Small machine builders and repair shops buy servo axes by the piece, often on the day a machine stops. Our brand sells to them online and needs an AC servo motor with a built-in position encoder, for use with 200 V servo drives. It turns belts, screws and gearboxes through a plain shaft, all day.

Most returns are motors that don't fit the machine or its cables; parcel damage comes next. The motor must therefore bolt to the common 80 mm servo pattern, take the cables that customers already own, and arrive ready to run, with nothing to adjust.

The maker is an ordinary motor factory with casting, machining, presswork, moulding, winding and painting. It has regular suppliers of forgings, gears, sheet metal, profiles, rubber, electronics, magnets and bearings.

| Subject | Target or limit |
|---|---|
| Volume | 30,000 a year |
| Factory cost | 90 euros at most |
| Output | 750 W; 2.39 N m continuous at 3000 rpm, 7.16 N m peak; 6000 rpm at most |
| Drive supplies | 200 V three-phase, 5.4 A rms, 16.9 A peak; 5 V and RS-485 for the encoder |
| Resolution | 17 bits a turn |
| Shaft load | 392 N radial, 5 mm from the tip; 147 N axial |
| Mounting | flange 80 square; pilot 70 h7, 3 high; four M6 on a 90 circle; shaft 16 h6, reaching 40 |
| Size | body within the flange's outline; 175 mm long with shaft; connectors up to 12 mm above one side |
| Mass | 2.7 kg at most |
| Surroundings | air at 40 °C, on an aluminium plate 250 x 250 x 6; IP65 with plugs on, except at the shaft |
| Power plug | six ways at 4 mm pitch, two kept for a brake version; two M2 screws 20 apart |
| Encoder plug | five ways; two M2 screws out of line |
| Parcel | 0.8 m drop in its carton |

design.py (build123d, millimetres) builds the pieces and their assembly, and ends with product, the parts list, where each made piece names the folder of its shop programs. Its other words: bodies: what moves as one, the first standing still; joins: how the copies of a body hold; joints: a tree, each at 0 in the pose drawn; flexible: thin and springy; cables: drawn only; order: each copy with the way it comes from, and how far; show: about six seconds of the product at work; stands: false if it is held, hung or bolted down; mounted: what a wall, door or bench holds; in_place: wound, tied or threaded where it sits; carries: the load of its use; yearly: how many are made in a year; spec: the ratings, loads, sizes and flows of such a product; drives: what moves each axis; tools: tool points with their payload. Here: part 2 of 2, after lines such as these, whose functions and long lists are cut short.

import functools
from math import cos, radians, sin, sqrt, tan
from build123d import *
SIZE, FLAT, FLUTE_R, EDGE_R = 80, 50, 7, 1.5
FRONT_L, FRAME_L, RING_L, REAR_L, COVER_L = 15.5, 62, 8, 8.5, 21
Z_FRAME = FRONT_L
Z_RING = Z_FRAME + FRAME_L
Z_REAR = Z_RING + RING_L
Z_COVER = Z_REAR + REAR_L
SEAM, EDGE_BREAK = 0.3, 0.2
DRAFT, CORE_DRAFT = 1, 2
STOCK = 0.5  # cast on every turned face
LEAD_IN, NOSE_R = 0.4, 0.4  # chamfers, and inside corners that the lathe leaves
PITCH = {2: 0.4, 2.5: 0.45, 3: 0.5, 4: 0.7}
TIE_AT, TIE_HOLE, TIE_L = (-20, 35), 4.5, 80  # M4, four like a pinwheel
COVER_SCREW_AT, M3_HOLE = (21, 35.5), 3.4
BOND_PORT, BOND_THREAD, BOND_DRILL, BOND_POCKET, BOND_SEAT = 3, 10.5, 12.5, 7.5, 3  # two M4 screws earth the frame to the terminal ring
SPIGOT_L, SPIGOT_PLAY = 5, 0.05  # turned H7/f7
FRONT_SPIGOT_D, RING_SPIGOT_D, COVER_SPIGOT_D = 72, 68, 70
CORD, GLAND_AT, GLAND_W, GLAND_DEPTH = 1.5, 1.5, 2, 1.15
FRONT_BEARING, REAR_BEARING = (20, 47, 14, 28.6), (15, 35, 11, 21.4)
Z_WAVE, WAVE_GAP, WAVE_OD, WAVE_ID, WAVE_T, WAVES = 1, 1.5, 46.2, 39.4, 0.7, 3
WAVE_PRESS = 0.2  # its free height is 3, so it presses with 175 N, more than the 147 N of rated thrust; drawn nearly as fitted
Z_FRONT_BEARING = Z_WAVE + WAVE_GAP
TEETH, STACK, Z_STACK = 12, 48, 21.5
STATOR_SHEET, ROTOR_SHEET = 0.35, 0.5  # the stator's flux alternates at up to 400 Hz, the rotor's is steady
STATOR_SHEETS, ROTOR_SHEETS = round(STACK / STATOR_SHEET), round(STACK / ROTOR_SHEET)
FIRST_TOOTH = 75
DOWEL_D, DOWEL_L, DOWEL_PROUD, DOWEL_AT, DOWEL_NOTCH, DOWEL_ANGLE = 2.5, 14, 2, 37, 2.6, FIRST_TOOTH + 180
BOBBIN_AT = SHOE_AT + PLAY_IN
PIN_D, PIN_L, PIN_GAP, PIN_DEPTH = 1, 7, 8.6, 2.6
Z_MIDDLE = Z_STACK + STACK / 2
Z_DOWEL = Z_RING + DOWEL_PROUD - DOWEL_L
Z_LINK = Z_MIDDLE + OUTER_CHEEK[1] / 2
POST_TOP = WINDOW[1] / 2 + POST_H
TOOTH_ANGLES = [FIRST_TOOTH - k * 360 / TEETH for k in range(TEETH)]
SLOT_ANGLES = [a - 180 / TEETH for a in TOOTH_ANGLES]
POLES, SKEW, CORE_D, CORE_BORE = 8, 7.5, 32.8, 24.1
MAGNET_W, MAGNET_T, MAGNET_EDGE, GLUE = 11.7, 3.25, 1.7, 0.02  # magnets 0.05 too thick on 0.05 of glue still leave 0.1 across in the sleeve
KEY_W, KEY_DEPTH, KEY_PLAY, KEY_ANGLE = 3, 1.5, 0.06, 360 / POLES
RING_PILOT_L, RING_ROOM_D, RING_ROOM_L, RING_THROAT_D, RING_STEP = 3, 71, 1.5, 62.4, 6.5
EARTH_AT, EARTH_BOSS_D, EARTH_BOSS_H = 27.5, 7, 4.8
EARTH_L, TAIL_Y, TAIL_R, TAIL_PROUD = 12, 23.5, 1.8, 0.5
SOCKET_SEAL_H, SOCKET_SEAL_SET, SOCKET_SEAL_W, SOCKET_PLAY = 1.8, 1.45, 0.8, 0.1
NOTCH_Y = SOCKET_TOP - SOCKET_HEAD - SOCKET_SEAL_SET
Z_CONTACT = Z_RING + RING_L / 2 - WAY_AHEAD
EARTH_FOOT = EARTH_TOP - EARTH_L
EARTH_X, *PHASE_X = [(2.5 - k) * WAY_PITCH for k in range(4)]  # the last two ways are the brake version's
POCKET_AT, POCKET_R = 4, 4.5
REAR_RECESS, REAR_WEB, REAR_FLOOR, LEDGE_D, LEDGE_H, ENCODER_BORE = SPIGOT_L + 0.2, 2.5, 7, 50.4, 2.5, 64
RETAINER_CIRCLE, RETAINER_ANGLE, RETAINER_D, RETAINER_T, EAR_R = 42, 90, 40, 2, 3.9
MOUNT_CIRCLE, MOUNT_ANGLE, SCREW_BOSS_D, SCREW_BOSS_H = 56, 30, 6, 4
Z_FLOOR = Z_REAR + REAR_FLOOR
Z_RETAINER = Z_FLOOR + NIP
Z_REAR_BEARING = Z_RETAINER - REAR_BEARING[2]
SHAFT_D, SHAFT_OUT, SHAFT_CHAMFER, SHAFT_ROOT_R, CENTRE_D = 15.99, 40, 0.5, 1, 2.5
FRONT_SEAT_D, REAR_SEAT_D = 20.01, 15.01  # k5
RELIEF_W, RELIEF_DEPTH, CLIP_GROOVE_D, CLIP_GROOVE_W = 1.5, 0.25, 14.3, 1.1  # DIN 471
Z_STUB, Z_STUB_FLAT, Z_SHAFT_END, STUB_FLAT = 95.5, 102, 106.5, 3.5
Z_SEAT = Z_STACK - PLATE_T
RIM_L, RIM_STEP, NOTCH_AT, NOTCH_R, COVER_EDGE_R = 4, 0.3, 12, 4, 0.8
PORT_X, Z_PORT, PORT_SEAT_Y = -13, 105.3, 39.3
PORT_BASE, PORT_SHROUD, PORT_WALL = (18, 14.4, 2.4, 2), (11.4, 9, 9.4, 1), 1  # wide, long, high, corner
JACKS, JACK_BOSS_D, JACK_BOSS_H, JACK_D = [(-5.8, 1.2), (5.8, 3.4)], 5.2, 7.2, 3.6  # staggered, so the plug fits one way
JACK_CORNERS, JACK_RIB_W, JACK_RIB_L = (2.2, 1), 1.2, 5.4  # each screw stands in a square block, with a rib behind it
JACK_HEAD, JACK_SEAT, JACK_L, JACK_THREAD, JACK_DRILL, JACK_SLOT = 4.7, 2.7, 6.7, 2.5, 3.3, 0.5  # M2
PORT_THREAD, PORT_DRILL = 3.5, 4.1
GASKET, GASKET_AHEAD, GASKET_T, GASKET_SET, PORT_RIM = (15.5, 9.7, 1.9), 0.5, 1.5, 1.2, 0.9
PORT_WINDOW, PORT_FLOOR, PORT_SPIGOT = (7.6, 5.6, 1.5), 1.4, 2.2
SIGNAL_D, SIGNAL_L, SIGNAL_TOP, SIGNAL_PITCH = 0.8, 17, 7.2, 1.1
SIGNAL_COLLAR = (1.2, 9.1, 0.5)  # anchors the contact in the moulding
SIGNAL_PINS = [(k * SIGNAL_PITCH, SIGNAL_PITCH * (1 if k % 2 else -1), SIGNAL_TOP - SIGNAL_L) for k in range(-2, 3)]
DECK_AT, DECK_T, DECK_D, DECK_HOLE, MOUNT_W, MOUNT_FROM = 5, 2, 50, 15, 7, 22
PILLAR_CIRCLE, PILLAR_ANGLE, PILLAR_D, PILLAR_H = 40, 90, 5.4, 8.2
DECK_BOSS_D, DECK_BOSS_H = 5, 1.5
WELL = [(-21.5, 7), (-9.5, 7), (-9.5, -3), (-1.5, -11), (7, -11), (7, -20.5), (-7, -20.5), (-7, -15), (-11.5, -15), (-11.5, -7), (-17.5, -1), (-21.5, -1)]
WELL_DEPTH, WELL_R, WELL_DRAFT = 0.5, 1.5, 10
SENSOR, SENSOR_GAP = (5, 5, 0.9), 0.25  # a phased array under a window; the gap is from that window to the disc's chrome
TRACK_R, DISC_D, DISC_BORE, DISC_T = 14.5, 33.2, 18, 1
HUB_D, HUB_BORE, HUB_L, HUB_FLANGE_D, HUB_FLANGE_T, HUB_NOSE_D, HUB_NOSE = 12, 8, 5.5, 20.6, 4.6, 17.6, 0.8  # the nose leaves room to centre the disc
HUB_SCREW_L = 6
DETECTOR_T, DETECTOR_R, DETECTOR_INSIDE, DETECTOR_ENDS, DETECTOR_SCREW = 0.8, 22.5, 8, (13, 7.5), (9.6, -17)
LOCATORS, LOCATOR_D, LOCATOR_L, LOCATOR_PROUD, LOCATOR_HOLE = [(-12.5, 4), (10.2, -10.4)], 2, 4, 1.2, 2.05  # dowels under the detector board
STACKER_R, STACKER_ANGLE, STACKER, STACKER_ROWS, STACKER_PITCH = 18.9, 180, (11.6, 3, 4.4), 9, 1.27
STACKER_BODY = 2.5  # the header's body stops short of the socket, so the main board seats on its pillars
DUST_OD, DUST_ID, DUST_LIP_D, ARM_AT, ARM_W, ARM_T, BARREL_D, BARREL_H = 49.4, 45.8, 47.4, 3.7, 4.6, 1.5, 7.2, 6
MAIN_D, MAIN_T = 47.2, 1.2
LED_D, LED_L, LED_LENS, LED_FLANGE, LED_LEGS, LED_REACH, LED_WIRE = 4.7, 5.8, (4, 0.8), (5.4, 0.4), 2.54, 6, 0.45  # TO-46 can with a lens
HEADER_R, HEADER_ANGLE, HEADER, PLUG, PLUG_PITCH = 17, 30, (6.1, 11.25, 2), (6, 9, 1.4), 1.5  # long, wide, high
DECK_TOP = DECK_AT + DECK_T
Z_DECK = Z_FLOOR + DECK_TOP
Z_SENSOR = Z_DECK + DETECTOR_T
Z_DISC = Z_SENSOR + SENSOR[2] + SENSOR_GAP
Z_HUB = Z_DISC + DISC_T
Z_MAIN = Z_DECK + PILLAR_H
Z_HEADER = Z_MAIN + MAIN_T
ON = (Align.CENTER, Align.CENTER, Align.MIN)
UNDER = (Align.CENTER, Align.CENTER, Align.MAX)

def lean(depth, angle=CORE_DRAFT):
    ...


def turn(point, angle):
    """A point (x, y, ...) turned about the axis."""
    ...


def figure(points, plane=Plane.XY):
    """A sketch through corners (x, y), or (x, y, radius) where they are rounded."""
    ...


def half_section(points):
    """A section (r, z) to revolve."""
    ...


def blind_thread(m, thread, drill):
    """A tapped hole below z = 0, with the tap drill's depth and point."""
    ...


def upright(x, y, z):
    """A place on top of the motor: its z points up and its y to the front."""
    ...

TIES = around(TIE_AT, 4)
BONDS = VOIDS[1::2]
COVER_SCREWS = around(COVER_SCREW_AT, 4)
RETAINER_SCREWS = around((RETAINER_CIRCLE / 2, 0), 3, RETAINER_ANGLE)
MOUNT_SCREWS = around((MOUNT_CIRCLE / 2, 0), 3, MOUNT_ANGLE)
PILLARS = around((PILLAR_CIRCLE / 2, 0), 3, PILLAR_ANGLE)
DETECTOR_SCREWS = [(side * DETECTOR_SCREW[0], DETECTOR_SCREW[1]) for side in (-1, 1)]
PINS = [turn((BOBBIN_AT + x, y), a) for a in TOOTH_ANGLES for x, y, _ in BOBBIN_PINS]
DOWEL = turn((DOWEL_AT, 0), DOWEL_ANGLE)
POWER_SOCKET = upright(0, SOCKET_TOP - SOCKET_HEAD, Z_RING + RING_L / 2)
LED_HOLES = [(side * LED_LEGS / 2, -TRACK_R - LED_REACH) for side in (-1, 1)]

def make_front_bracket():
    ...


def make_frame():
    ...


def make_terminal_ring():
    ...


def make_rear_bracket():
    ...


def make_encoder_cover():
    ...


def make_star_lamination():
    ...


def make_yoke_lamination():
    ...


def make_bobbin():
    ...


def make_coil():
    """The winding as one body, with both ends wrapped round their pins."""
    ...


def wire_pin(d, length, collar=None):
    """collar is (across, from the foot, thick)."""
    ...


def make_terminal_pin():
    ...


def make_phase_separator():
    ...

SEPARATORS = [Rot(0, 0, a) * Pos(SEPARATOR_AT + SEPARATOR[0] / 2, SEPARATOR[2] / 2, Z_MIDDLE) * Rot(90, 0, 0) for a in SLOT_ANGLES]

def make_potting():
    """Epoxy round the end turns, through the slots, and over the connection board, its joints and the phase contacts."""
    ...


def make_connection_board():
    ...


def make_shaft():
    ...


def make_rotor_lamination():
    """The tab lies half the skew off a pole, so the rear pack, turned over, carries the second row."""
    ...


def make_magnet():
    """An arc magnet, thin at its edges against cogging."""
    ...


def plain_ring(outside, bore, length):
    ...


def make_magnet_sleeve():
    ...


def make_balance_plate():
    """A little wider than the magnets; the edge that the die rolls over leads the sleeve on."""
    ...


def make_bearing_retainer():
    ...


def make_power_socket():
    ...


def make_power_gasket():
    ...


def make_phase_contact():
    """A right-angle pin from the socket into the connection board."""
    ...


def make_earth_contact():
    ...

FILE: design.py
@functools.cache
def make_encoder_socket():
    wide, long, high, corner = PORT_SHROUD
    with BuildPart() as socket:
        with BuildSketch():
            RectangleRounded(PORT_BASE[0], PORT_BASE[1], PORT_BASE[3])
        extrude(amount=PORT_BASE[2], taper=DRAFT)
        fillet(socket.faces().sort_by(Axis.Z)[-1].edges(), 0.3)
        with BuildSketch():
            RectangleRounded(wide, long, corner)
        extrude(amount=high, taper=DRAFT / 2)
        with BuildSketch(Plane.XY.offset(high)):
            RectangleRounded(wide - 2 * PORT_WALL, long - 2 * PORT_WALL, corner / 2)
        extrude(amount=PORT_FLOOR - high, taper=DRAFT / 2, mode=Mode.SUBTRACT)
        # the side walls drop to the level of the screws: one round its screw, the other for most of its length
        with Locations((*JACKS[0], JACK_BOSS_H)):
            Cone(JACK_D / 2 + 0.2, JACK_D / 2 + 0.3, high, align=ON, mode=Mode.SUBTRACT)
        with Locations((JACKS[1][0], long / 4, JACK_BOSS_H)):
            Box(JACK_BOSS_D - 0.2, long - 2, high, align=ON, mode=Mode.SUBTRACT)
        for (x, y), radius, side in zip(JACKS, JACK_CORNERS, (-1, 1)):
            rib = (x + side * (JACK_BOSS_D - JACK_RIB_W) / 2, y - JACK_RIB_L / 2)
            for place, size in (((x, y), (JACK_BOSS_D, JACK_BOSS_D, radius)), (rib, (JACK_RIB_W, JACK_RIB_L, 0.4))):
                with BuildSketch(Plane.XY.offset(JACK_BOSS_H)):
                    with Locations(place):
                        RectangleRounded(*size)
                extrude(amount=-JACK_BOSS_H, taper=-DRAFT / 2)
        with Locations(*JACKS):
            with Locations((0, 0, JACK_SEAT)):
                Cone(JACK_D / 2 + 0.05, JACK_D / 2 + 0.1, JACK_HEAD, align=ON, mode=Mode.SUBTRACT)
            Cone(1.1, 1.15, JACK_SEAT, align=ON, mode=Mode.SUBTRACT)
        with BuildSketch():  # a rim stands on the cover and sets the gasket's squeeze
            RectangleRounded(PORT_BASE[0], PORT_BASE[1], PORT_BASE[3])
            offset(amount=-PORT_RIM, mode=Mode.SUBTRACT)
        extrude(amount=-GASKET_SET)
        with BuildSketch():  # spigot into the cover
            RectangleRounded(PORT_WINDOW[0] - SOCKET_PLAY, PORT_WINDOW[1] - SOCKET_PLAY, PORT_WINDOW[2])
        extrude(amount=-PORT_SPIGOT, taper=CORE_DRAFT)
        with Locations(*SIGNAL_PINS):
            add(make_signal_contact(), mode=Mode.SUBTRACT)
    return socket.part


@functools.cache
def make_encoder_gasket():
    with BuildPart() as gasket:
        with BuildSketch():
            with Locations((0, GASKET_AHEAD)):
                RectangleRounded(*GASKET)
            RectangleRounded(*PORT_WINDOW, mode=Mode.SUBTRACT)
            with Locations(*JACKS):
                Circle(1.1, mode=Mode.SUBTRACT)
        extrude(amount=GASKET_T)
    return gasket.part


@functools.cache
def make_signal_contact():
    return wire_pin(SIGNAL_D, SIGNAL_L, SIGNAL_COLLAR)


@functools.cache
def make_jack_screw():
    """Holds the socket down, and takes the plug's M2 screw in its head."""
    with BuildPart() as screw:
        revolve(half_section([(0, -JACK_L), (0.75, -JACK_L), (1, 0.25 - JACK_L), (1, 0), (JACK_D / 2, 0), (JACK_D / 2, JACK_HEAD), (0, JACK_HEAD)]), Axis.Z)
        with Locations((0, 0, JACK_HEAD)):
            add(blind_thread(2, JACK_THREAD, JACK_DRILL), mode=Mode.SUBTRACT)
            Box(2 * JACK_D, JACK_SLOT, JACK_SLOT, align=UNDER, mode=Mode.SUBTRACT)  # for the driver
    return screw.part


# ---------------------------------------------------------------- encoder

@functools.cache
def housing_casting():
    reach, foot = ENCODER_BORE / 2 + STOCK, DECK_TOP - LEDGE_H + STOCK
    with BuildPart() as casting:
        with BuildSketch(Plane.XY.offset(DECK_TOP)):
            Circle(DECK_D / 2)
            Circle(DECK_HOLE / 2, mode=Mode.SUBTRACT)
        extrude(amount=-DECK_T, taper=CORE_DRAFT)
        with BuildSketch(Plane.XY.offset(DECK_TOP)):
            with PolarLocations((MOUNT_FROM + reach) / 2, 3, MOUNT_ANGLE):
                RectangleRounded(reach - MOUNT_FROM, MOUNT_W, 1)
        extrude(amount=-foot, taper=CORE_DRAFT)
        extrude(figure([(x, y, WELL_R) for x, y in WELL], Plane.XY.offset(DECK_TOP)), -WELL_DEPTH, taper=WELL_DRAFT, mode=Mode.SUBTRACT)
        with Locations(*[(x, y, DECK_TOP) for x, y in PILLARS]):
            Cone(PILLAR_D / 2, PILLAR_D / 2 - lean(PILLAR_H), PILLAR_H, align=ON)
        with Locations(*[(x, y, DECK_AT) for x, y in DETECTOR_SCREWS + LOCATORS]):
            Cone(DECK_BOSS_D / 2 - lean(DECK_BOSS_H), DECK_BOSS_D / 2, DECK_BOSS_H, align=UNDER)
        with Locations(*[(x, y, DECK_TOP) for x, y in MOUNT_SCREWS]):
            Cone(M3_HOLE / 2 + lean(foot), M3_HOLE / 2, foot, align=UNDER, mode=Mode.SUBTRACT)
    return casting.part


@functools.cache
def make_encoder_housing():
    pilot = (ENCODER_BORE - SPIGOT_PLAY) / 2
    with BuildPart() as housing:
        add(housing_casting())
        revolve(half_section([(0, LEDGE_H), (pilot - LEAD_IN, LEDGE_H), (pilot, LEDGE_H + LEAD_IN), (pilot, DECK_TOP), (SIZE, DECK_TOP), (SIZE, 0), (0, 0)]),
                Axis.Z, mode=Mode.SUBTRACT)
        for places, m in ((PILLARS, 2.5), (DETECTOR_SCREWS, 2), (LOCATORS, LOCATOR_D)):
            with Locations(*places):
                Cylinder(m / 2, DECK_TOP + PILLAR_H, align=ON, mode=Mode.SUBTRACT)
    return housing.part


def hub_contour():
    """(r, z) of the outside from the front; z = 0 is the disc's seat."""
    return [(HUB_D / 2, -HUB_L), (HUB_D / 2, -HUB_NOSE), (HUB_NOSE_D / 2 - SEAM, -HUB_NOSE), (HUB_NOSE_D / 2, SEAM - HUB_NOSE), (HUB_NOSE_D / 2, 0),
            (HUB_FLANGE_D / 2, 0), (HUB_FLANGE_D / 2, HUB_FLANGE_T)]


@functools.cache
def make_disc_hub():
    """Slides on the shaft to set the sensor's gap, and is locked by a set screw on the flat."""
    with BuildPart() as hub:
        revolve(half_section([*hub_contour(), (HUB_BORE / 2, HUB_FLANGE_T), (HUB_BORE / 2, SEAM - HUB_L), (HUB_BORE / 2 + SEAM, -HUB_L)]), Axis.Z)
        with Locations(upright(0, 0, HUB_FLANGE_T / 2)):
            Cylinder(3 / 2, HUB_FLANGE_D, align=ON, mode=Mode.SUBTRACT)
    return hub.part


@functools.cache
def make_dust_ring():
    """Closes the disc's room, and holds the emitter over the track."""
    top, arm = PILLAR_H + MAIN_T, DUST_ID / 2 + 0.5 - TRACK_R
    with BuildPart() as ring:
        revolve(half_section([
            (DUST_ID / 2 + lean(ARM_AT, DRAFT), 0), (DUST_OD / 2 - lean(ARM_AT, DRAFT), 0), (DUST_OD / 2, ARM_AT), (DUST_OD / 2 - lean(top - ARM_AT, DRAFT), top),
            (DUST_LIP_D / 2 + lean(MAIN_T, DRAFT), top), (DUST_LIP_D / 2, PILLAR_H), (DUST_ID / 2 + lean(PILLAR_H - ARM_AT, DRAFT), PILLAR_H), (DUST_ID / 2, ARM_AT)]), Axis.Z)
        with BuildSketch(Plane.XY.offset(ARM_AT)):
            with Locations((0, -TRACK_R - arm / 2)):
                Rectangle(ARM_W, arm)
        extrude(amount=ARM_T, taper=DRAFT)
        with Locations((0, -TRACK_R, ARM_AT)):
            Cone(BARREL_D / 2, BARREL_D / 2 - lean(BARREL_H, DRAFT), BARREL_H, align=ON)
            Cone(LED_D / 2 + GLUE, LED_D / 2 + GLUE + lean(BARREL_H, DRAFT / 2), BARREL_H, align=ON, mode=Mode.SUBTRACT)
    return ring.part


def detector_outline(inset=0):
    """An angle round the hub, from the sensor to the stacking connector, notched for a pillar."""
    inside, far, bevel = -DETECTOR_INSIDE - inset, -DETECTOR_R - 1, DETECTOR_INSIDE / 2
    right, top = (end - inset for end in DETECTOR_ENDS)
    with BuildSketch() as outline:
        add(figure([(far, top), (inside, top), (inside, inside + bevel, 2), (inside + bevel, inside, 2), (right, inside), (right, far), (far, far)]))
        Circle(DETECTOR_R - inset, mode=Mode.INTERSECT)
        with PolarLocations(PILLAR_CIRCLE / 2 + PILLAR_D / 2, 1, PILLAR_ANGLE + 120):
            SlotCenterToCenter(PILLAR_D, PILLAR_D + 1 + 2 * inset, mode=Mode.SUBTRACT)
    return outline.sketch


@functools.cache
def make_detector_board():
    with BuildPart() as board:
        extrude(detector_outline(), DETECTOR_T)
        for places, d in ((DETECTOR_SCREWS, 2.2), (LOCATORS, LOCATOR_HOLE)):
            with Locations(*places):
                Cylinder(d / 2, DETECTOR_T, align=ON, mode=Mode.SUBTRACT)
    return board.part


@functools.cache
def make_main_board():
    with BuildPart() as board:
        with BuildSketch():
            Circle(MAIN_D / 2)
            for places, d in (([(0, -TRACK_R)], BARREL_D + 0.1), (PILLARS, 2.7), (LED_HOLES, LED_WIRE + 0.3)):
                with Locations(*places):
                    Circle(d / 2, mode=Mode.SUBTRACT)
        extrude(amount=MAIN_T)
    return board.part


# ---------------------------------------------------------------- bought parts

HEADS = {"ISO4762": {3: (5.5, 3, 2.5), 4: (7, 4, 3)}, "ISO7045": {2: (4, 1.6, 2), 2.5: (5, 2.1, 2.8), 3: (5.6, 2.4, 3.1)}}


@functools.cache
def make_screw(kind, m, length):
    head, high, drive = HEADS[kind][m]
    with BuildPart() as screw:
        crown = high / 10 if kind == "ISO4762" else high / 2
        revolve(half_section([(0, -length), (m * 0.38, -length), (m / 2, m * 0.12 - length), (m / 2, 0), (head / 2, 0), (head / 2, high, crown), (0, high)]), Axis.Z)
        with BuildSketch(Plane.XY.offset(high)):
            if kind == "ISO4762":
                RegularPolygon(drive / 2, 6, major_radius=False)
            else:
                Rectangle(drive, m / 5)
                Rectangle(m / 5, drive)
        extrude(amount=-high * 0.55, mode=Mode.SUBTRACT)
    return screw.part


def make_inner_ring(bearing):
    bore, _, wide, inner = bearing
    return plain_ring(inner, bore, wide)


def make_outer_ring(bearing):
    _, outside, wide, inner = bearing
    with BuildPart() as ring:
        add(plain_ring(outside, inner + 0.4, wide))
        chamfer(ring.edges().filter_by(GeomType.CIRCLE).sort_by(SortBy.RADIUS)[-2:], 0.3)
    return ring.part


def make_wave_washer():
    rise = WAVE_GAP + WAVE_PRESS - WAVE_T
    rims = [Edge.make_spline([(*turn((d / 2, 0), a), rise * (1 - cos(radians(WAVES * a))) / 2) for a in range(0, 360, 5)], periodic=True) for d in (WAVE_ID, WAVE_OD)]
    with BuildPart() as washer:
        add(Solid.extrude(Face.make_surface_from_curves(*rims), (0, 0, WAVE_T)))
    return washer.part


def make_circlip():
    with BuildPart() as clip:
        with BuildSketch():
            with Locations((0, -0.5)):
                Circle(CLIP_GROOVE_D / 2 + 1.7)
            with PolarLocations(CLIP_GROOVE_D / 2 + 1.8, 2, 75, 60):
                Circle(1.8)
                Circle(0.85, mode=Mode.SUBTRACT)
            Circle(CLIP_GROOVE_D / 2, mode=Mode.SUBTRACT)
            Rectangle(1.2, REAR_SEAT_D, align=(Align.CENTER, Align.MIN), mode=Mode.SUBTRACT)
        extrude(amount=1)
    return clip.part


def make_o_ring(spigot):
    with BuildPart() as ring:
        Torus((spigot - CORD) / 2, CORD / 2)
    return ring.part


def dowel_pin(d, length):
    with BuildPart() as dowel:
        Cylinder(d / 2, length, align=ON)
        chamfer(dowel.edges().filter_by(GeomType.CIRCLE), d / 10)
    return dowel.part


def make_core_dowel():
    return dowel_pin(DOWEL_D, DOWEL_L)


def make_detector_dowel():
    return dowel_pin(LOCATOR_D, LOCATOR_L)


def make_hub_screw():
    with BuildPart() as screw:
        Cylinder(3 / 2, HUB_SCREW_L, align=UNDER)
        chamfer(screw.edges().filter_by(GeomType.CIRCLE).sort_by(Axis.Z)[0], 0.35)
        with BuildSketch():
            RegularPolygon(1.5 / 2, 6, major_radius=False)
        extrude(amount=-2, mode=Mode.SUBTRACT)
    return screw.part


def make_lock_washer():
    return plain_ring(*LOCK_WASHER)


def make_bonding_washer():
    """Its teeth aren't drawn."""
    return plain_ring(*BOND_WASHER)


def make_optical_sensor():
    with BuildPart() as sensor:
        Box(*SENSOR, align=ON)
    return sensor.part


def make_code_disc():
    return plain_ring(DISC_D, DISC_BORE, DISC_T)


def make_emitter():
    """z = 0 is the face of its flange; its legs are bent over into the main board."""
    top, foot = LED_FLANGE[1] + 1.2, PILLAR_H - 0.6 - ARM_AT - BARREL_H
    with BuildPart() as led:
        with BuildSketch(Plane.XZ):
            with BuildLine():
                lens = TangentArc((0, -LED_L), (LED_LENS[0] / 2, LED_LENS[1] - LED_L), tangent=(1, 0))
                Polyline(lens @ 1, (LED_D / 2, LED_LENS[1] - LED_L), (LED_D / 2, 0), (LED_FLANGE[0] / 2, 0), (LED_FLANGE[0] / 2, LED_FLANGE[1]), (0, LED_FLANGE[1]), lens @ 0)
            make_face()
        revolve(axis=Axis.Z)
        for x, _ in LED_HOLES:
            with BuildLine(Plane.YZ.offset(x)):
                FilletPolyline((0, 0), (0, top), (-LED_REACH, top), (-LED_REACH, foot), radius=0.8)
            with BuildSketch():
                with Locations((x, 0)):
                    Circle(LED_WIRE / 2)
            sweep()
    return led.part


STACKER_GAP = PILLAR_H - DETECTOR_T


def make_stacking_header():
    wide, deep, _ = STACKER
    with BuildPart() as header:
        Box(deep, wide, STACKER_BODY, align=ON)
        with GridLocations(STACKER_PITCH, STACKER_PITCH, 2, STACKER_ROWS):
            Box(0.4, 0.4, STACKER_GAP - 1.5, align=ON)
    return header.part


def make_stacking_socket():
    wide, deep, high = STACKER
    with BuildPart() as socket:
        Box(deep, wide, high, align=UNDER)
        with Locations((0, 0, -1)):
            with GridLocations(STACKER_PITCH, STACKER_PITCH, 2, STACKER_ROWS):
                Box(0.44, 0.44, high, align=UNDER, mode=Mode.SUBTRACT)
    return socket.part


def plug_section(x, play):
    """The plug's nose, with a key rib off its middle."""
    with BuildSketch(Plane.YZ.offset(x)) as sketch:
        with Locations((0, HEADER[2] / 2)):
            Rectangle(PLUG[1] + play, PLUG[2] + play)
            with Locations((PLUG[1] / 2, -PLUG[2] / 4)):
                Rectangle(0.6 + play, 0.5 + play)
    return sketch.sketch


def make_harness_header():
    with BuildPart() as header:
        Box(*HEADER, align=ON)
        extrude(plug_section(1 - HEADER[0] / 2, 0.04), HEADER[0], mode=Mode.SUBTRACT)
    return header.part


def make_harness_plug():
    with BuildPart() as plug:
        extrude(plug_section(1 - HEADER[0] / 2, 0), PLUG[0])
    return plug.part

LUG_T, LUG_L, LUG_BARREL, LOCK_WASHER, BOND_WASHER = 0.8, 9, 3, (7, 3.2, 0.5), (7, 4.3, 0.5)


def make_earth_lug():
    with BuildPart() as lug:
        with BuildSketch():
            Circle(3)
            Rectangle(LUG_BARREL - 0.6, LUG_L - 2, align=(Align.CENTER, Align.MIN))
            Circle(1.6, mode=Mode.SUBTRACT)
        extrude(amount=LUG_T)
        with BuildSketch(Plane.XZ.offset(-LUG_L)):
            with Locations((0, LUG_BARREL / 2)):
                Circle(LUG_BARREL / 2)
        extrude(amount=LUG_L / 2)
    return lug.part


# ---------------------------------------------------------------- assembly

MOTOR = Location(Plane((0, 0, SIZE / 2), x_dir=(0, -1, 0), z_dir=(-1, 0, 0)))
GLAND = GLAND_AT + GLAND_W / 2
LUG_ANGLE = 10
Z_LUG = Z_RING + RING_STEP
PORT_Y = PORT_SEAT_Y + GASKET_SET


def at(z, xy=(0, 0), angle=0):
    return MOTOR * Pos(*xy, z) * Rot(0, 0, angle)


def on_top(x, y, z):
    return MOTOR * upright(x, y, z)


def point(x, y, z):
    return [-z, -x, SIZE / 2 + y]


def way(x, y, z):
    return [-z, -x, y]


if __name__ == "__main__":
    layers = [Z_STACK + k * STATOR_SHEET for k in range(STATOR_SHEETS)]
    rotor_layers = [Z_STACK + k * ROTOR_SHEET for k in range(ROTOR_SHEETS)]
    teeth = [at(Z_MIDDLE, angle=a) * Pos(BOBBIN_AT, 0, 0) for a in TOOTH_ANGLES]
    port = on_top(PORT_X, PORT_Y, Z_PORT)
    stacker = turn((STACKER_R, 0), STACKER_ANGLE)
    header = at(Z_HEADER, turn((HEADER_R, 0), HEADER_ANGLE), HEADER_ANGLE)
    assembly = Compound(children=[
        at(0) * make_front_bracket(),  # Front bracket-1
        at(Z_FRAME) * make_frame(),  # Frame-1
        at(Z_RING) * make_terminal_ring(),  # Terminal ring-1
        at(Z_REAR) * make_rear_bracket(),  # Rear bracket-1
        at(Z_COVER) * make_encoder_cover(),  # Encoder cover-1
        *[at(Z_REAR + POCKET_AT, p) * make_screw("ISO4762", 4, TIE_L) for p in TIES],  # Tie screw
        *[at(Z_RING + BOND_SEAT, p) * make_bonding_washer() for p in BONDS],  # Bonding washer
        *[at(Z_RING + BOND_SEAT + BOND_WASHER[2], p) * make_screw("ISO4762", 4, 12) for p in BONDS],  # Bonding screw
        *[at(Z_COVER + NOTCH_AT, p) * make_screw("ISO7045", 3, 20) for p in COVER_SCREWS],  # Cover screw
        at(Z_FRAME + GLAND) * make_o_ring(FRONT_SPIGOT_D),  # Front O-ring-1
        at(Z_REAR + GLAND) * make_o_ring(RING_SPIGOT_D),  # Rear O-ring-1
        at(Z_COVER + GLAND) * make_o_ring(COVER_SPIGOT_D),  # Cover O-ring-1
        *[at(z, angle=FIRST_TOOTH) * make_star_lamination() for z in layers],  # Star lamination
        *[at(z, angle=FIRST_TOOTH) * make_yoke_lamination() for z in layers],  # Yoke lamination
        at(Z_DOWEL, DOWEL) * make_core_dowel(),  # Core dowel-1
        *[place * make_bobbin() for place in teeth],  # Bobbin
        *[place * make_coil() for place in teeth],  # Coil
        *[at(Z_MIDDLE + POST_TOP - PIN_DEPTH, p) * make_terminal_pin() for p in PINS],  # Terminal pin
        *[MOTOR * place * make_phase_separator() for place in SEPARATORS],  # Phase separator
        at(0) * make_potting(),  # Potting-1
        at(Z_LINK) * make_connection_board(),  # Connection board-1
        at(0, angle=KEY_ANGLE) * make_shaft(),  # Shaft-1
        *[at(z) * make_balance_plate() for z in (Z_SEAT, Z_STACK + STACK)],  # Balance plate
        *[(at(z, angle=KEY_ANGLE) if z < Z_MIDDLE else at(z + ROTOR_SHEET, angle=KEY_ANGLE) * Rot(0, 180, 0)) * make_rotor_lamination() for z in rotor_layers],  # Rotor lamination
        *[at(z, angle=skew + k * 360 / POLES) * make_magnet() for z, skew in ((Z_STACK, SKEW / 2), (Z_MIDDLE, -SKEW / 2)) for k in range(POLES)],  # Magnet
        at(Z_SEAT) * make_magnet_sleeve(),  # Magnet sleeve-1
        at(Z_WAVE - WAVE_PRESS / 2) * make_wave_washer(),  # Wave washer-1
        at(Z_FRONT_BEARING) * make_outer_ring(FRONT_BEARING),  # Front bearing outer ring-1
        at(Z_FRONT_BEARING) * make_inner_ring(FRONT_BEARING),  # Front bearing inner ring-1
        at(Z_REAR_BEARING) * make_outer_ring(REAR_BEARING),  # Rear bearing outer ring-1
        at(Z_REAR_BEARING) * make_inner_ring(REAR_BEARING),  # Rear bearing inner ring-1
        at(Z_RETAINER) * make_circlip(),  # Circlip-1
        at(Z_RETAINER) * make_bearing_retainer(),  # Bearing retainer-1
        *[at(Z_RETAINER + RETAINER_T, p) * make_screw("ISO7045", 3, 8) for p in RETAINER_SCREWS],  # Retainer screw
        on_top(0, NOTCH_Y - (SOCKET_SEAL_H - SOCKET_SEAL_SET) / 2, Z_RING + RING_L / 2) * make_power_gasket(),  # Power gasket-1
        MOTOR * POWER_SOCKET * make_power_socket(),  # Power socket-1
        *[on_top(x, TAIL_Y, Z_CONTACT) * make_phase_contact() for x in PHASE_X],  # Phase contact
        on_top(EARTH_X, EARTH_FOOT, Z_CONTACT) * make_earth_contact(),  # Earth contact-1
        at(Z_LUG, (EARTH_AT, 0), LUG_ANGLE) * make_earth_lug(),  # Earth lug-1
        at(Z_LUG + LUG_T, (EARTH_AT, 0)) * make_lock_washer(),  # Earth washer-1
        at(Z_LUG + LUG_T + LOCK_WASHER[2], (EARTH_AT, 0)) * make_screw("ISO7045", 3, 6),  # Earth screw-1
        at(Z_FLOOR) * make_encoder_housing(),  # Encoder housing-1
        *[at(Z_DECK, p) * make_screw("ISO7045", 3, 8) for p in MOUNT_SCREWS],  # Mount screw
        *[at(Z_DECK + LOCATOR_PROUD - LOCATOR_L, p) * make_detector_dowel() for p in LOCATORS],  # Detector dowel
        at(Z_DECK) * make_detector_board(),  # Detector board-1
        *[at(Z_SENSOR, p) * make_screw("ISO7045", 2, 4) for p in DETECTOR_SCREWS],  # Detector screw
        at(Z_SENSOR, (0, -TRACK_R)) * make_optical_sensor(),  # Optical sensor-1
        at(Z_SENSOR, stacker, STACKER_ANGLE) * make_stacking_header(),  # Stacking header-1
        at(Z_HUB, angle=KEY_ANGLE) * make_disc_hub(),  # Disc hub-1
        at(Z_DISC) * make_code_disc(),  # Code disc-1
        at(Z_HUB, angle=KEY_ANGLE) * upright(0, STUB_FLAT + HUB_SCREW_L, HUB_FLANGE_T / 2) * make_hub_screw(),  # Hub screw-1
        at(Z_DECK) * make_dust_ring(),  # Dust ring-1
        at(Z_MAIN) * make_main_board(),  # Main board-1
        at(Z_MAIN, stacker, STACKER_ANGLE) * make_stacking_socket(),  # Stacking socket-1
        *[at(Z_HEADER, p) * make_screw("ISO7045", 2.5, 6) for p in PILLARS],  # Board screw
        at(Z_DECK + ARM_AT + BARREL_H, (0, -TRACK_R)) * make_emitter(),  # Emitter LED-1
        header * make_harness_header(),  # Harness header-1
        header * make_harness_plug(),  # Harness plug-1
        port * Pos(0, 0, -(GASKET_T + GASKET_SET) / 2) * make_encoder_gasket(),  # Encoder gasket-1
        port * make_encoder_socket(),  # Encoder socket-1
        *[port * Pos(p) * make_signal_contact() for p in SIGNAL_PINS],  # Signal contact
        *[port * Pos(x, y, JACK_SEAT) * make_jack_screw() for x, y in JACKS],  # Jack screw
    ])


def copies(name, count, first=1):
    return [f"{name}-{k}" for k in range(first, first + count)]


def put(names, side, travel, **more):
    return {"put": [names] if isinstance(names, str) else names, "from": side, "travel": travel, **more}


def stack(names, side, travel):
    return [put(name, side, travel) for name in names]


def bonded(names):
    return [[a, b, "glue"] for a, b in zip(names, names[1:])]


def made(folder, material, finish, **more):
    return {"folder": folder, "material": material, "finish": finish, **more}


def tapped(m, start, end):
    return {"male": False, "d": m, "pitch": PITCH[m], "from": start, "to": end}


def signal_wire(k):
    """From its contact in the socket, two thirds of the way round the encoder as slack for lifting the cover, into the plug."""
    (x, ahead, foot), r, z = SIGNAL_PINS[k], 31 - k, Z_HEADER + HEADER[2] / 2
    tail, nose = PORT_Y + foot, turn((HEADER_R + 1 - HEADER[0] / 2 + PLUG[0], (2 - k) * PLUG_PITCH, z), HEADER_ANGLE)
    loop = [(point(*turn((r, 0), a), z), way(*turn((0, 1), a), 0)) for a in range(165, 360 + HEADER_ANGLE, 34)]
    path = [(point(PORT_X + x, tail, Z_PORT - ahead), way(0, -1, 0)), (point(PORT_X + x, tail - 3, Z_PORT - ahead), way(0, -1, 0)), *loop,
            (point(*nose), way(*turn((-1, 0, 0), HEADER_ANGLE)))]
    return {"d": 0.8, "finish": ("green", "white", "blue", "black", "red")[k] + " plastic", "through": [["housing", p, d] for p, d in path]}


def earth_wire():
    barrel = turn((0, LUG_L), LUG_ANGLE)
    path = [(point(EARTH_X, EARTH_FOOT, Z_CONTACT), way(0, -1, 0)), (point(*turn((EARTH_AT, 0), 45), Z_LUG - 0.5), way(0.75, -0.6, 0.28)),
            (point(EARTH_AT + barrel[0], barrel[1], Z_LUG + LUG_BARREL / 2), way(*turn((0, -1), LUG_ANGLE), 0))]
    return {"d": 1.6, "finish": "green plastic", "through": [["housing", p, d] for p, d in path]}


FRONT, REAR, UP, DOWN = [1, 0, 0], [-1, 0, 0], [0, 0, 1], [0, 0, -1]
STARS, YOKES = (copies(name + " lamination", STATOR_SHEETS) for name in ("Star", "Yoke"))
CORE = copies("Rotor lamination", ROTOR_SHEETS)
PACKS = {"front pack": CORE[:ROTOR_SHEETS // 2], "rear pack": CORE[ROTOR_SHEETS // 2:]}
MAGNETS = copies("Magnet", 2 * POLES)
FRONT_RINGS, REAR_RINGS = ([f"{end} bearing {ring} ring-1" for ring in ("outer", "inner")] for end in ("Front", "Rear"))
PAINT, RESIN = "#3a3a3c paint", "#262626 plastic"
JACK_HOLES = [(PORT_X + x, Z_PORT - Z_COVER - y) for x, y in JACKS]

product = {
    "name": "AC servo motor, 750 W, 200 V, 80 mm flange",
    "yearly": 30000,
    "pieces": {
        "Front bracket": made("front_bracket", "aluminium A380", PAINT),
        "Frame": made("frame", "aluminium 6063-T6", PAINT, inside="aluminium"),  # bore and threads are masked
        "Terminal ring": made("terminal_ring", "aluminium A380", PAINT),
        "Rear bracket": made("rear_bracket", "aluminium A380", PAINT),
        "Encoder cover": made("encoder_cover", "aluminium A380", PAINT,
                              threads=[tapped(2, [x, PORT_SEAT_Y, z], [x, PORT_SEAT_Y - PORT_THREAD, z]) for x, z in JACK_HOLES]),
        "Star lamination": made("star_lamination", "electrical steel M270-35A", "steel"),
        "Yoke lamination": made("yoke_lamination", "electrical steel M270-35A", "steel"),
        "Rotor lamination": made("rotor_lamination", "electrical steel M400-50A", "steel"),
        "Bobbin": made("bobbin", "PBT-GF30 V0", "#e6dfc8 plastic"),
        "Phase separator": made("phase_separator", "PET", "white plastic"),
        "Terminal pin": made("terminal_pin", "brass C260", "tin"),
        "Connection board": made("connection_board", "FR4", "green plastic"),
        "Shaft": made("shaft", "steel C45", "steel"),
        "Balance plate": made("balance_plate", "brass C260", "brass"),
        "Magnet sleeve": made("magnet_sleeve", "stainless steel 304", "stainless steel"),
        "Bearing retainer": made("bearing_retainer", "steel DC01", "zinc steel"),
        "Power socket": made("power_socket", "PBT-GF30 V0", RESIN),
        "Power gasket": made("power_gasket", "rubber NBR", "black rubber"),
        "Phase contact": made("phase_contact", "brass C260", "gold"),
        "Earth contact": made("earth_contact", "brass C260", "gold"),
        "Encoder socket": made("encoder_socket", "PBT-GF30 V0", RESIN),
        "Encoder gasket": made("encoder_gasket", "rubber NBR", "black rubber"),
        "Signal contact": made("signal_contact", "brass C260", "gold"),
        "Jack screw": made("jack_screw", "brass C360", "nickel",
                           threads=[{"male": True, "d": 2, "pitch": PITCH[2], "from": [0, 0, -JACK_L], "to": [0, 0, -JACK_L / 3]}]),
        "Encoder housing": made("encoder_housing", "aluminium A380", "aluminium"),
        "Disc hub": made("disc_hub", "aluminium 6061-T6", "aluminium"),
        "Dust ring": made("dust_ring", "PBT-GF30", RESIN),
        "Detector board": made("detector_board", "FR4", "green plastic"),
        "Main board": made("main_board", "FR4", "green plastic"),
        # wire and resin are bought, then wound and poured here; each coil is drawn as one body
        "Coil": {"bought": "enamelled copper winding wire 0.75 mm, grade 2, class 200, 44 turns", "material": "copper", "finish": "copper", "grams": 22},
        "Potting": {"bought": "filled epoxy potting compound, class F", "material": "epoxy", "finish": "#4a3528 plastic", "grams": 38},
        "Magnet": {"bought": "NdFeB arc magnet N48SH 11.7 x 24 x 3.25, nickel plated", "material": "NdFeB", "finish": "nickel", "grams": 5.9},
        # both bearings are sealed (2RZ, non-contact), C3 and greased for life; balls, cage and seals are drawn as part of the outer ring
        "Front bearing outer ring": {"bought": "BEARING 6204", "grams": 70},
        "Front bearing inner ring": {"bought": "BEARING 6204", "grams": 36},
        "Rear bearing outer ring": {"bought": "BEARING 6202", "grams": 30},
        "Rear bearing inner ring": {"bought": "BEARING 6202", "grams": 15},
        "Wave washer": {"bought": "wave spring washer 46.2 x 39.4 x 0.7 for a 6204, 3 waves, free height 3, 175 N at 1.5", "material": "spring steel", "finish": "blackened steel", "flexible": True},
        "Circlip": {"bought": "circlip DIN 471 15 x 1", "material": "spring steel", "finish": "blackened steel", "flexible": True},
        "Front O-ring": {"bought": "ORING 69x1.5"},
        "Rear O-ring": {"bought": "ORING 65x1.5"},
        "Cover O-ring": {"bought": "ORING 67x1.5"},
        "Tie screw": {"bought": "ISO4762 M4x80", "finish": "blackened steel"},
        "Cover screw": {"bought": "ISO7045 M3x20", "finish": "blackened steel"},
        "Retainer screw": {"bought": "ISO7045 M3x8"},
        "Earth screw": {"bought": "ISO7045 M3x6"},
        "Earth washer": {"bought": "DIN137 M3"},
        "Bonding screw": {"bought": "ISO4762 M4x12"},
        "Bonding washer": {"bought": "serrated lock washer 7 x 4.3 x 0.5 for M4, zinc plated", "material": "spring steel", "finish": "zinc steel", "grams": 0.1},
        "Core dowel": {"bought": "ISO2338 2.5x14"},
        "Detector dowel": {"bought": "ISO2338 2x4"},
        "Mount screw": {"bought": "ISO7045 M3x8"},
        "Detector screw": {"bought": "ISO7045 M2x4"},
        "Board screw": {"bought": "ISO7045 M2.5x6"},
        "Hub screw": {"bought": "ISO4026 M3x6"},
        "Earth lug": {"bought": "crimp ring terminal M3, 0.75 mm2", "material": "copper", "finish": "tin", "grams": 0.4},
        # sensor, disc and emitter are sold as a set: 44 um lines, read at 0.25 in parallel light; all the encoder's parts are rated for 125 C
        "Optical sensor": {"bought": "phased-array encoder sensor iC-Haus iC-PNH3348, windowed QFN32 5 x 5, 5 V, 125 C", "material": "epoxy", "finish": "black plastic", "grams": 0.07},
        "Code disc": {"bought": "chrome-on-glass code disc 33.2 x 18 x 1 for the iC-PNH3348, 2048 lines with nonius tracks", "material": "glass", "finish": "clear", "grams": 1.5},
        "Emitter LED": {"bought": "point-source infrared LED iC-Haus iC-TL85, TO-46 with collimating lens, 850 nm 50 mA, 125 C", "material": "steel", "finish": "nickel", "grams": 0.3},
        "Stacking header": {"bought": "pin header 2 x 9, 1.27 mm, surface mount, LCP, 125 C", "material": "LCP", "finish": "black plastic", "grams": 0.25},
        "Stacking socket": {"bought": "socket strip 2 x 9, 1.27 mm, surface mount, LCP, 125 C", "material": "LCP", "finish": "black plastic", "grams": 0.25},
        "Harness header": {"bought": "connector header Molex Pico-Lock 504050-0591, 5 ways, 2 A, 150 C", "material": "PA46", "finish": "black plastic", "grams": 0.2},
        "Harness plug": {"bought": "connector plug Molex Pico-Lock 504051-0501, 5 ways, 2 A, 150 C", "material": "PA46", "finish": "black plastic", "grams": 0.1},
    },
    "bodies": {
        "housing": ["Front bracket-1", "Frame-1"],
        "rotor": ["Shaft-1", *copies("Balance plate", 2), *CORE, *MAGNETS, "Magnet sleeve-1", FRONT_RINGS[1], REAR_RINGS[1], "Circlip-1",
                  "Disc hub-1", "Code disc-1", "Hub screw-1"],
    },
    # Every screw goes in with thread-locking adhesive, but for the earth and bonding screws, which go in dry on lock washers.
    "joins": [
        # the strip carries bonding varnish, so each stack bakes into one core; the plates are bonded to the rotor's core with epoxy
        *bonded(STARS), *bonded(YOKES), *bonded(["Balance plate-1", *CORE, "Balance plate-2"]),
        *[[star, yoke, "press"] for star, yoke in zip(STARS, YOKES)],  # shrunk: the yoke goes on at 150 C
        *[[yoke, "Frame-1", "press"] for yoke in YOKES],  # shrunk: the core goes into the frame while that is at 130 C
        *[[piece, "Potting-1", "glue"] for piece in ("Frame-1", STARS[0], STARS[-1], YOKES[0], YOKES[-1], *copies("Bobbin", TEETH), *copies("Phase separator", TEETH),
                                                     "Core dowel-1", "Connection board-1", "Terminal ring-1", "Power socket-1", *copies("Phase contact", 3))],
        *[[f"Coil-{k}", f"Bobbin-{k}", "tie"] for k in range(1, TEETH + 1)],
        *[[f"Terminal pin-{k + 1}", other, how] for k in range(2 * TEETH)
          for other, how in ((f"Bobbin-{k // 2 + 1}", "overmould"), (f"Coil-{k // 2 + 1}", "solder"), ("Connection board-1", "solder"))],
        ["Terminal ring-1", "Frame-1", "glue"],  # only the pilot is bonded and sealed; the bonding screws draw the bare faces together while it is wet
        *[[plate, "Shaft-1", "press"] for plate in copies("Balance plate", 2)],  # fitted warm
        *[[sheet, "Shaft-1", "glue"] for sheet in CORE],  # retaining compound takes up the play of bore and tab, as the torque reverses
        *[[plate, "Magnet sleeve-1", "glue"] for plate in copies("Balance plate", 2)],
        *[[magnet, other, "glue"] for k, magnet in enumerate(MAGNETS)
          for other in (CORE[ROTOR_SHEETS // 4 + k // POLES * ROTOR_SHEETS // 2], f"Balance plate-{k // POLES + 1}", "Magnet sleeve-1")],
        [FRONT_RINGS[1], "Shaft-1", "press"], [REAR_RINGS[1], "Shaft-1", "press"], [REAR_RINGS[0], "Rear bracket-1", "press"],
        ["Power socket-1", "Terminal ring-1", "glue"], ["Earth contact-1", "Power socket-1", "overmould"],
        *[[contact, "Power socket-1", "glue"] for contact in copies("Phase contact", 3)],
        *[[contact, "Connection board-1", "solder"] for contact in copies("Phase contact", 3)],
        *[[contact, "Encoder socket-1", "overmould"] for contact in copies("Signal contact", 5)],
        ["Code disc-1", "Disc hub-1", "glue"], ["Emitter LED-1", "Dust ring-1", "glue"], ["Emitter LED-1", "Main board-1", "solder"],
        *[[dowel, "Encoder housing-1", "press"] for dowel in copies("Detector dowel", 2)], ["Optical sensor-1", "Detector board-1", "solder"],
        ["Stacking header-1", "Detector board-1", "solder"], ["Stacking socket-1", "Main board-1", "solder"], ["Harness header-1", "Main board-1", "solder"],
        # these two pairs are plugged by hand and held by their contact springs
        ["Harness plug-1", "Harness header-1", "press"], ["Stacking header-1", "Stacking socket-1", "press"],
    ],
    "joints": [{"name": "shaft", "type": "hinge", "on": "housing", "moves": "rotor", "at": point(0, 0, 0), "axis": FRONT}],
    # Rated torque up to 3000 rpm, on a black 250 x 250 x 6 aluminium plate; 6000 rpm at most. 0.5 N m/A warm, 1.7 ohm between terminals.
    # Rated torque takes 4.7 A and loses 100 W, which brings housing and encoder to 98 C in air at 40 C; 16.9 A give 7.4 N m.
    "drives": [{"joint": "shaft", "by": ["Coil-1", "Magnet-1"], "rated": 2.39, "peak": 7.16, "speed": 36000, "brake": False}],
    "tools": [{"on": "Shaft-1", "at": point(0, 0, -SHAFT_OUT), "payload_kg": 40}],
    "carries": [{"on": ["Shaft-1"], "newtons": 392}],
    # Motor rail: 200 V three-phase from the servo drive, up to 5.4 A rms, 16.9 A peak: power socket ways 2 to 4, phase contacts,
    #   connection board, terminal pins, four coils in series a phase, star point on the board.
    #   Fuses, overload protection and the stop circuit are the drive's; it cuts this rail.
    #   All its copper inside the motor lies under resin.
    # Earth: way 1, which mates first, by the green wire to the lug on the terminal ring, and by the two bonding screws to the frame,
    #   in which the core is shrunk. Their seats and all joint faces are free of paint and glue. Ways 5 and 6 are empty: there is no brake.
    # Encoder rail: 5 V, 0.1 A from the drive: encoder socket, red and black wires, main board, and by the stacking connector the sensor,
    #   which controls the emitter's current. The regulator gives 3.3 V to amplifiers, comparators, processor and line driver.
    #   Blue and white are the RS-485 pair, green the shield. The processor reports its own temperature, and the drive trips at 115 C.
    # The wires are soldered to the contacts' tails and crimped at their other ends; the joints aren't drawn
    "cables": [earth_wire(), *[signal_wire(k) for k in range(5)]],
    "order": [
        *[{"group": f"winding {k}", "steps": [{"put": copies("Terminal pin", 2, 2 * k - 1)}, put(f"Bobbin-{k}", FRONT, 10),
                                              {"put": [f"Coil-{k}"], "in_place": "wound"}]} for k in range(1, TEETH + 1)],
        {"group": "port", "steps": [{"put": copies("Signal contact", 5)}, put("Encoder socket-1", UP, 15)]},
        {"group": "inlet", "steps": [{"put": ["Earth contact-1"]}, put("Power socket-1", UP, 25)]},
        {"group": "yoke", "steps": [{"put": YOKES[:1]}, *stack(YOKES[1:], REAR, 5)]},
        {"group": "core", "steps": [
            {"put": STARS[:1]}, *stack(STARS[1:], REAR, 5),
            *[put(f"@winding {k + 1}", way(*turn((1, 0), a), 0), 20) for k, a in enumerate(TOOTH_ANGLES)],
            *[put(f"Phase separator-{k + 1}", way(*turn((1, 0), a), 0), 15) for k, a in enumerate(SLOT_ANGLES)],
            put("@yoke", FRONT, 60)]},  # on a press, whose nests centre and clock both stacks and bring their ends flush
        # a clamp holds the socket down on its feet until its glue has set
        {"group": "ring", "steps": [
            {"put": ["Terminal ring-1"]}, put("Power gasket-1", UP, 10), put("@inlet", UP, 25), put(copies("Phase contact", 3), DOWN, 15),
            *stack(["Earth lug-1", "Earth washer-1", "Earth screw-1"], REAR, 15)]},
        {"group": "stator", "steps": [
            {"put": ["Frame-1"]}, put("Core dowel-1", REAR, 15), put("@core", REAR, 68), put("Connection board-1", REAR, 15), put("@ring", REAR, 15),
            put(copies("Bonding washer", 2), REAR, 12), put(copies("Bonding screw", 2), REAR, 25),
            {"put": ["Potting-1"], "in_place": "poured"}, put("Rear O-ring-1", REAR, 10)]},
        *[{"group": name, "steps": [{"put": sheets[:1]}, *stack(sheets[1:], REAR, 5)]} for name, sheets in PACKS.items()],
        # the front bearing is pressed on by its inner ring, with the shaft's tail on the anvil
        {"group": "rotor", "steps": [
            {"put": ["Shaft-1"]}, *stack(["Balance plate-1", "@front pack", "@rear pack"], REAR, 90),
            *[put(magnet, way(*turn((1, 0), SKEW * (0.5 - k // POLES) + k * 360 / POLES), 0), 10) for k, magnet in enumerate(MAGNETS)],
            put("Balance plate-2", REAR, 45), put("Magnet sleeve-1", REAR, 90), put(FRONT_RINGS, FRONT, 60)]},
        {"group": "rear end", "steps": [
            {"put": ["Rear bracket-1"]}, put(REAR_RINGS, REAR, 20), put("Bearing retainer-1", REAR, 12), put(copies("Retainer screw", 3), REAR, 18)]},
        # the shaft's tip stands on the anvil and the stator on the nest's rim; the ram bears on the rear bearing's inner ring alone
        {"group": "motor", "steps": [{"put": ["@rotor"]}, put("@stator", REAR, 95), put("@rear end", REAR, 30), put("Circlip-1", REAR, 16)]},
        {"group": "deck", "steps": [{"put": ["Encoder housing-1"]}, put(copies("Detector dowel", 2), REAR, 12)]},
        {"group": "detector", "steps": [{"put": ["Detector board-1"]}, put(["Optical sensor-1", "Stacking header-1"], REAR, 5)]},
        # the hub turns on a master arbor; the disc's track is centred to 0.005 under a camera before its glue is cured by light
        {"group": "disc", "steps": [{"put": ["Disc hub-1"]}, put("Code disc-1", FRONT, 8)]},
        {"group": "processor", "steps": [
            {"put": ["Main board-1"]}, put("Stacking socket-1", FRONT, 5), put("Harness header-1", REAR, 5), put("Dust ring-1", FRONT, 10), put("Emitter LED-1", REAR, 10)]},
        {"group": "cover", "steps": [{"put": ["Encoder cover-1"]}, put("Encoder gasket-1", UP, 5), put("@port", UP, 12), put(copies("Jack screw", 2), UP, 20)]},
        {"put": ["Front bracket-1"]}, put("Wave washer-1", REAR, 25), put("Front O-ring-1", REAR, 10),
        put("@motor", REAR, 65), put(copies("Tie screw", 4), REAR, 95), put("Cover O-ring-1", REAR, 10),
        put("@deck", REAR, 14), put(copies("Mount screw", 3), REAR, 22), put("@detector", REAR, 12), put(copies("Detector screw", 2), REAR, 14),
        # the disc is lowered onto a feeler on the sensor, and its screw is tightened
        put("@disc", REAR, 14), put("Hub screw-1", way(*turn((0, 1, 0), KEY_ANGLE)), 10), put("@processor", REAR, 14), put(copies("Board screw", 3), REAR, 12),
        # the processor stores the disc's angle to the poles, and its error against a reference encoder, which leaves 1 minute of arc
        put("Harness plug-1", way(*turn((1, 0, 0), HEADER_ANGLE)), 8), put("@cover", REAR, 25), put(copies("Cover screw", 4), REAR, 32),
    ],
    "show": [{"move": {"shaft": 90}, "seconds": 0.8}, {"move": {"shaft": 180}, "seconds": 0.8}, {"move": {"shaft": 1260}, "seconds": 2.4, "steady": True},
             {"move": {"shaft": 0}, "seconds": 2}],
    "stands": False,
    "mounted": ["Front bracket-1"],
    "spec": {
        # IP65 holds with both plugs on, and not at the shaft, which has no oil seal in this version
        "grams": 2300, "size": [155, SIZE, None], "volts": 200, "watts": 750, "ip": 65,
        "mates": [["Front bracket-1", "PCD 90"]],
        "loads": [{"on": "Shaft-1", "newtons": 392, "way": DOWN, "at": point(0, 0, 5 - SHAFT_OUT)},
                  {"on": "Shaft-1", "newtons": 147, "way": REAR, "at": point(0, 0, -SHAFT_OUT)}, {"joint": "shaft", "newton_metres": 7.16}],
    },
}
